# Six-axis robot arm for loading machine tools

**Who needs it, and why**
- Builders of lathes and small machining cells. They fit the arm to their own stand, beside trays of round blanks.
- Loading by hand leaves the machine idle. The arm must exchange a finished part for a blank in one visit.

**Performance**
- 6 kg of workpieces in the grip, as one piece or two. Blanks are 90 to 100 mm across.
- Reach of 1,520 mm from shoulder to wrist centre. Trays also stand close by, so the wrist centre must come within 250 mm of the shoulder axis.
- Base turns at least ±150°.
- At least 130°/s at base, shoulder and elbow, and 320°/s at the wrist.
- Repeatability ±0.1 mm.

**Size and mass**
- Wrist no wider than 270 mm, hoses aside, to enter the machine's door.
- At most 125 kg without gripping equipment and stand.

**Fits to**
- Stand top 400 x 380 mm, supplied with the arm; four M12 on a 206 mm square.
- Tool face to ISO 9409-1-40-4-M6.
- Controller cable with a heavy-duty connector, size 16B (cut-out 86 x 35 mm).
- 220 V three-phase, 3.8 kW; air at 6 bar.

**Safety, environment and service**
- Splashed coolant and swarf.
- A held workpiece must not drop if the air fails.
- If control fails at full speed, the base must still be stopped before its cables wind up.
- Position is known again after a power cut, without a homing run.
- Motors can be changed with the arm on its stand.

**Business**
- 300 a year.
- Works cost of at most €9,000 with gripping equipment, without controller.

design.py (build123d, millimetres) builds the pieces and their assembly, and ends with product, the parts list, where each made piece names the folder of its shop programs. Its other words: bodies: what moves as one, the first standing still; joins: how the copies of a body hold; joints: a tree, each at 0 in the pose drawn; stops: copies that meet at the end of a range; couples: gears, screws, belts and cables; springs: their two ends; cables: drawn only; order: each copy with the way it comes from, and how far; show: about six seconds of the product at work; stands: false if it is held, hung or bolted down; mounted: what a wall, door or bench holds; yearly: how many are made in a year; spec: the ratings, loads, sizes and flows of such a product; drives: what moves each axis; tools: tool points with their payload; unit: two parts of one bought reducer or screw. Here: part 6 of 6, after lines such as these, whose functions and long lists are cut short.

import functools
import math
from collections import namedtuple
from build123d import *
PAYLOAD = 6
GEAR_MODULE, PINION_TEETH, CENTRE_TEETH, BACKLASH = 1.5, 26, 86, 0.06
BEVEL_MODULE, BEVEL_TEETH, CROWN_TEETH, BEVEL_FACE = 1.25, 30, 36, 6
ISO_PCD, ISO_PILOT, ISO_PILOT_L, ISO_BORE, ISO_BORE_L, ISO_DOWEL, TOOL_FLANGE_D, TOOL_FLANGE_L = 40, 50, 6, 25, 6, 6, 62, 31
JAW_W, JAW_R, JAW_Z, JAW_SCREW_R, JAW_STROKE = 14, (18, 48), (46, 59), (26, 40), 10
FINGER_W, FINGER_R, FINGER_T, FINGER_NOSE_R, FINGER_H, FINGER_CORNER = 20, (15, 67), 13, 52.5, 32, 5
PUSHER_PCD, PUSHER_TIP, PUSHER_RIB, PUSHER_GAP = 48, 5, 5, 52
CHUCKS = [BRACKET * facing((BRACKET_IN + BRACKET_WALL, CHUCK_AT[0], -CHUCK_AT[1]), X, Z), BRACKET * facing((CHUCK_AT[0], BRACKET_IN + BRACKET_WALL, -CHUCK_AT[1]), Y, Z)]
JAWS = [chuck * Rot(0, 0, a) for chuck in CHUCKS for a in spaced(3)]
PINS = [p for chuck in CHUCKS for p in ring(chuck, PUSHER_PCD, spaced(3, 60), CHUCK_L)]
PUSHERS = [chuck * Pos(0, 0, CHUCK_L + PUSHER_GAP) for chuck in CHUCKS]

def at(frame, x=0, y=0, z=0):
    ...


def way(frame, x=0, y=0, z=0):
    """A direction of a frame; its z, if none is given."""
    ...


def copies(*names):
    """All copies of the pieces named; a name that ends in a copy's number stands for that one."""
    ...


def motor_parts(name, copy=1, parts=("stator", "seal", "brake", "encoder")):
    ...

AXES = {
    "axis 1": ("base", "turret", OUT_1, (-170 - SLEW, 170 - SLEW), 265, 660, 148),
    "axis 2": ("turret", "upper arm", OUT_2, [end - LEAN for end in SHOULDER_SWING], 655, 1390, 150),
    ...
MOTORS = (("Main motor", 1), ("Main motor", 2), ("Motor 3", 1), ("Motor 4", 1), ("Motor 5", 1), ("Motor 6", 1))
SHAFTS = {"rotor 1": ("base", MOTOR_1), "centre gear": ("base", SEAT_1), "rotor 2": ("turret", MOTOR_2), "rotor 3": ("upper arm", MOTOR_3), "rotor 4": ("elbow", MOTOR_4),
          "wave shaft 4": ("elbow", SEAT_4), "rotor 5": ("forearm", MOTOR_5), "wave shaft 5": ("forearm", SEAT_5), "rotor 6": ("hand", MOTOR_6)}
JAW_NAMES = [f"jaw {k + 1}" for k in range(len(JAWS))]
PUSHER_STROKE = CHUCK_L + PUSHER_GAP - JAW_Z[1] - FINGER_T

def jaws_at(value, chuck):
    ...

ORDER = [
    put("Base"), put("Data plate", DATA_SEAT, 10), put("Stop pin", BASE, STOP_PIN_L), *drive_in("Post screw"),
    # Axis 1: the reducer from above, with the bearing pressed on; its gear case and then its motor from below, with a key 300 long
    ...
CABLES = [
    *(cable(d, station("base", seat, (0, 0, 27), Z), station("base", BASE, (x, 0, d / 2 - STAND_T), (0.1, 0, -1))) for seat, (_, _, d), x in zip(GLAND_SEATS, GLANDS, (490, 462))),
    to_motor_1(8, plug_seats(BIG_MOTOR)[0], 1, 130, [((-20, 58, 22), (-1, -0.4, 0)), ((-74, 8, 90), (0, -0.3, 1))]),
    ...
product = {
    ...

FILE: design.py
    "joins": [["Data plate-1", "Base-1", "glue"], ["Wrist flange-1", "Forearm tube-1", "weld"], ["Long liner-1", "Forearm collar-1", "snap"], ["Short liner-1", "Hand housing-1", "snap"],
              ["Upper tube-1", "Arm root-1", "glue"], ["Upper tube-1", "Arm head-1", "glue"], ["Forearm tube-1", "Forearm collar-1", "glue"],  # the cross screws are tightened once the epoxy has cured
              ["Large seal-1", "Gear case-1", "press"], ["Large seal-2", "Turret-1", "press"], ["Small seal-1", "Arm head-1", "press"], ["Liner seal-1", "Wrist housing-1", "press"],
              ["Bearing inner ring-1", "Centre gear-1", "press"], ["Bearing outer ring-1", "Gear case-1", "glue"],  # the outer ring slides into its seat with retaining compound
              ["Grommet-1", "Turret-1", "press"], ["Dowel-1", "Tool adapter-1", "press"], ["Fixed conduit-1", "Conduit clamp-1", "clamp"], ["Cable relief-1", "Conduit socket-1", "press"],
              ["Hose grommet-1", "Hose arm-1", "snap"], ["Hose grommet-2", "Rear plate-1", "snap"], ["Head seal-1", "Arm head-1", "press"], ["Neck dowel-1", "Wrist housing-1", "press"],
              ["Duct sleeve-1", "Shoulder duct-1", "press"], ["V-ring-1", "Shoulder duct-1", "press"], ["Saddle-1", "Shoulder duct-1", "clamp"], *([bush, "Shoulder duct-1", "press"] for bush in copies("Duct bush")),
              *([f"{kind}-{k + 1}", f"Motor {axis} {part}-1", "press"] for k, axis in enumerate((5, 6, 4)) for kind, part in (("Lead plug", "stator"), ("Encoder plug", "encoder"))),
              *([dowel, copies("Tool adapter", "Gripper bracket", "Chuck")[k // 2], "press"] for k, dowel in enumerate(copies("Tool dowel"))),
              *([dowel, "Stand pad-1", "press"] for dowel in copies("Foot dowel")), *([flange, "Extension tube-1", "weld"] for flange in copies("Extension flange")),
              *([strap, "Upper tube-1", "tie"] for strap in copies("Strap"))],  # a strap closes on itself with hooks and loops
    "joints": [
        *({"name": name, "type": "hinge", "on": on, "moves": moves, "at": at(frame), "axis": way(frame), "range": list(span)} for name, (on, moves, frame, span, *_) in AXES.items()),
        *({"name": name, "type": "hinge", "on": on, "moves": name, "at": at(frame), "axis": way(frame)} for name, (on, frame) in SHAFTS.items()),
        *({"name": name, "type": "slide", "on": "flange", "moves": name, "at": at(frame, JAW_R[0], 0, JAW_Z[0]), "axis": way(frame, -1), "range": [0, JAW_STROKE]} for name, frame in zip(JAW_NAMES, JAWS)),
        *({"name": f"pusher {k + 1}", "type": "slide", "on": "flange", "moves": f"pusher {k + 1}", "at": at(frame), "axis": way(frame, z=-1), "range": [0, PUSHER_STROKE]} for k, frame in enumerate(PUSHERS)),
    ],
    "stops": [stop for k in (0, 1) for stop in ({"joint": f"pusher {k + 1}", "at": 0, "between": [f"Guide pin-{3 * k + 1}", f"Chuck-{k + 1}"]},
                                                {"joint": f"pusher {k + 1}", "at": PUSHER_STROKE, "between": [f"Pusher-{k + 1}", f"Finger-{3 * k + 1}"]})],
    "springs": [{"copy": f"Pusher spring-{k + 1}", "from": ["flange", at(pin)], "to": [f"pusher {k // 3 + 1}", at(pin, z=PUSHER_GAP)]} for k, pin in enumerate(PINS)],
    "couples": [
        {"follows": "centre gear", "drive": "axis 1", "ratio": 121 * PINION_TEETH / CENTRE_TEETH, "between": ["Centre gear-1", "Reducer 1 output-1"], "unit": True},
        {"follows": "rotor 1", "drive": "centre gear", "ratio": -CENTRE_TEETH / PINION_TEETH, "between": ["Pinion-1", "Centre gear-1"]},
        {"follows": "rotor 2", "drive": "axis 2", "ratio": 171, "between": ["Input gear 2-1", "Reducer 2 output-1"], "unit": True},
        {"follows": "rotor 3", "drive": "axis 3", "ratio": 164, "between": ["Input gear 3-1", "Reducer 3 output-1"], "unit": True},
        {"follows": "wave shaft 4", "drive": "axis 4", "ratio": -80, "between": ["Wrist reducer shaft-1", "Wrist reducer output-1"], "unit": True},
        {"follows": "rotor 4", "drive": "wave shaft 4", "between": ["Motor pulley-1", "Hollow pulley-1"], "belt": "Belt-1"},
        {"follows": "wave shaft 5", "drive": "axis 5", "ratio": -80, "between": ["Wrist reducer shaft-2", "Wrist reducer output-2"], "unit": True},
        {"follows": "rotor 5", "drive": "wave shaft 5", "ratio": CROWN_TEETH / BEVEL_TEETH, "between": ["Bevel pinion-1", "Crown gear-1"]},
        {"follows": "rotor 6", "drive": "axis 6", "ratio": -50, "between": ["Wave generator-1", "Reducer 6 output-1"], "unit": True},
    ],
    "drives": [
        *({"joint": name, "by": motor_parts(*motor, ("stator", "rotor")), "rated": rated, "peak": peak, "speed": speed, "brake": True} for (name, (*_, rated, peak, speed)), motor in zip(AXES.items(), MOTORS)),
        # One piston moves the three jaws of a gripper together; each is listed with its share of the force
        *({"joint": name, "by": [f"Chuck-{k // 3 + 1}", f"Jaw-{k + 1}"], "rated": 320, "peak": 350, "speed": 60} for k, name in enumerate(JAW_NAMES)),
    ],
    "tools": [{"on": "Chuck-1", "at": at(CHUCKS[0], z=JAW_Z[1] + FINGER_H), "payload_kg": PAYLOAD}],  # in the jaws: one workpiece, or one in each gripper together
    "cables": CABLES,
    "order": ORDER,
    "show": [
        {"move": {"axis 1": -35, "axis 2": -50, "axis 3": 25, "axis 5": 115}, "seconds": 1.3},
        {"move": {"axis 2": -58, "axis 3": 22, "axis 5": 126, "pusher 1": 32}, "seconds": 0.5},
        {"move": jaws_at(JAW_STROKE, 0), "seconds": 0.3},
        {"move": {"axis 1": 140, "axis 2": -25, "axis 3": 15, "axis 4": 50, "axis 5": 70, "axis 6": 90}, "seconds": 1.8},
        {"move": {"axis 2": -45, "axis 3": 45, "axis 4": 0, "axis 6": 180, **jaws_at(JAW_STROKE, 1)}, "seconds": 0.8},
        {"move": {**dict.fromkeys(AXES, 0), **dict.fromkeys(JAW_NAMES, 0), "pusher 1": 0}, "seconds": 1.6},
    ],
    "stands": False,
    "mounted": copies("Stand pad"),
    "spec": {"grams": 120000, "volts": 220, "watts": 3800, "mates": [["Tool flange-1", f"PCD {ISO_PCD}"]]},
}
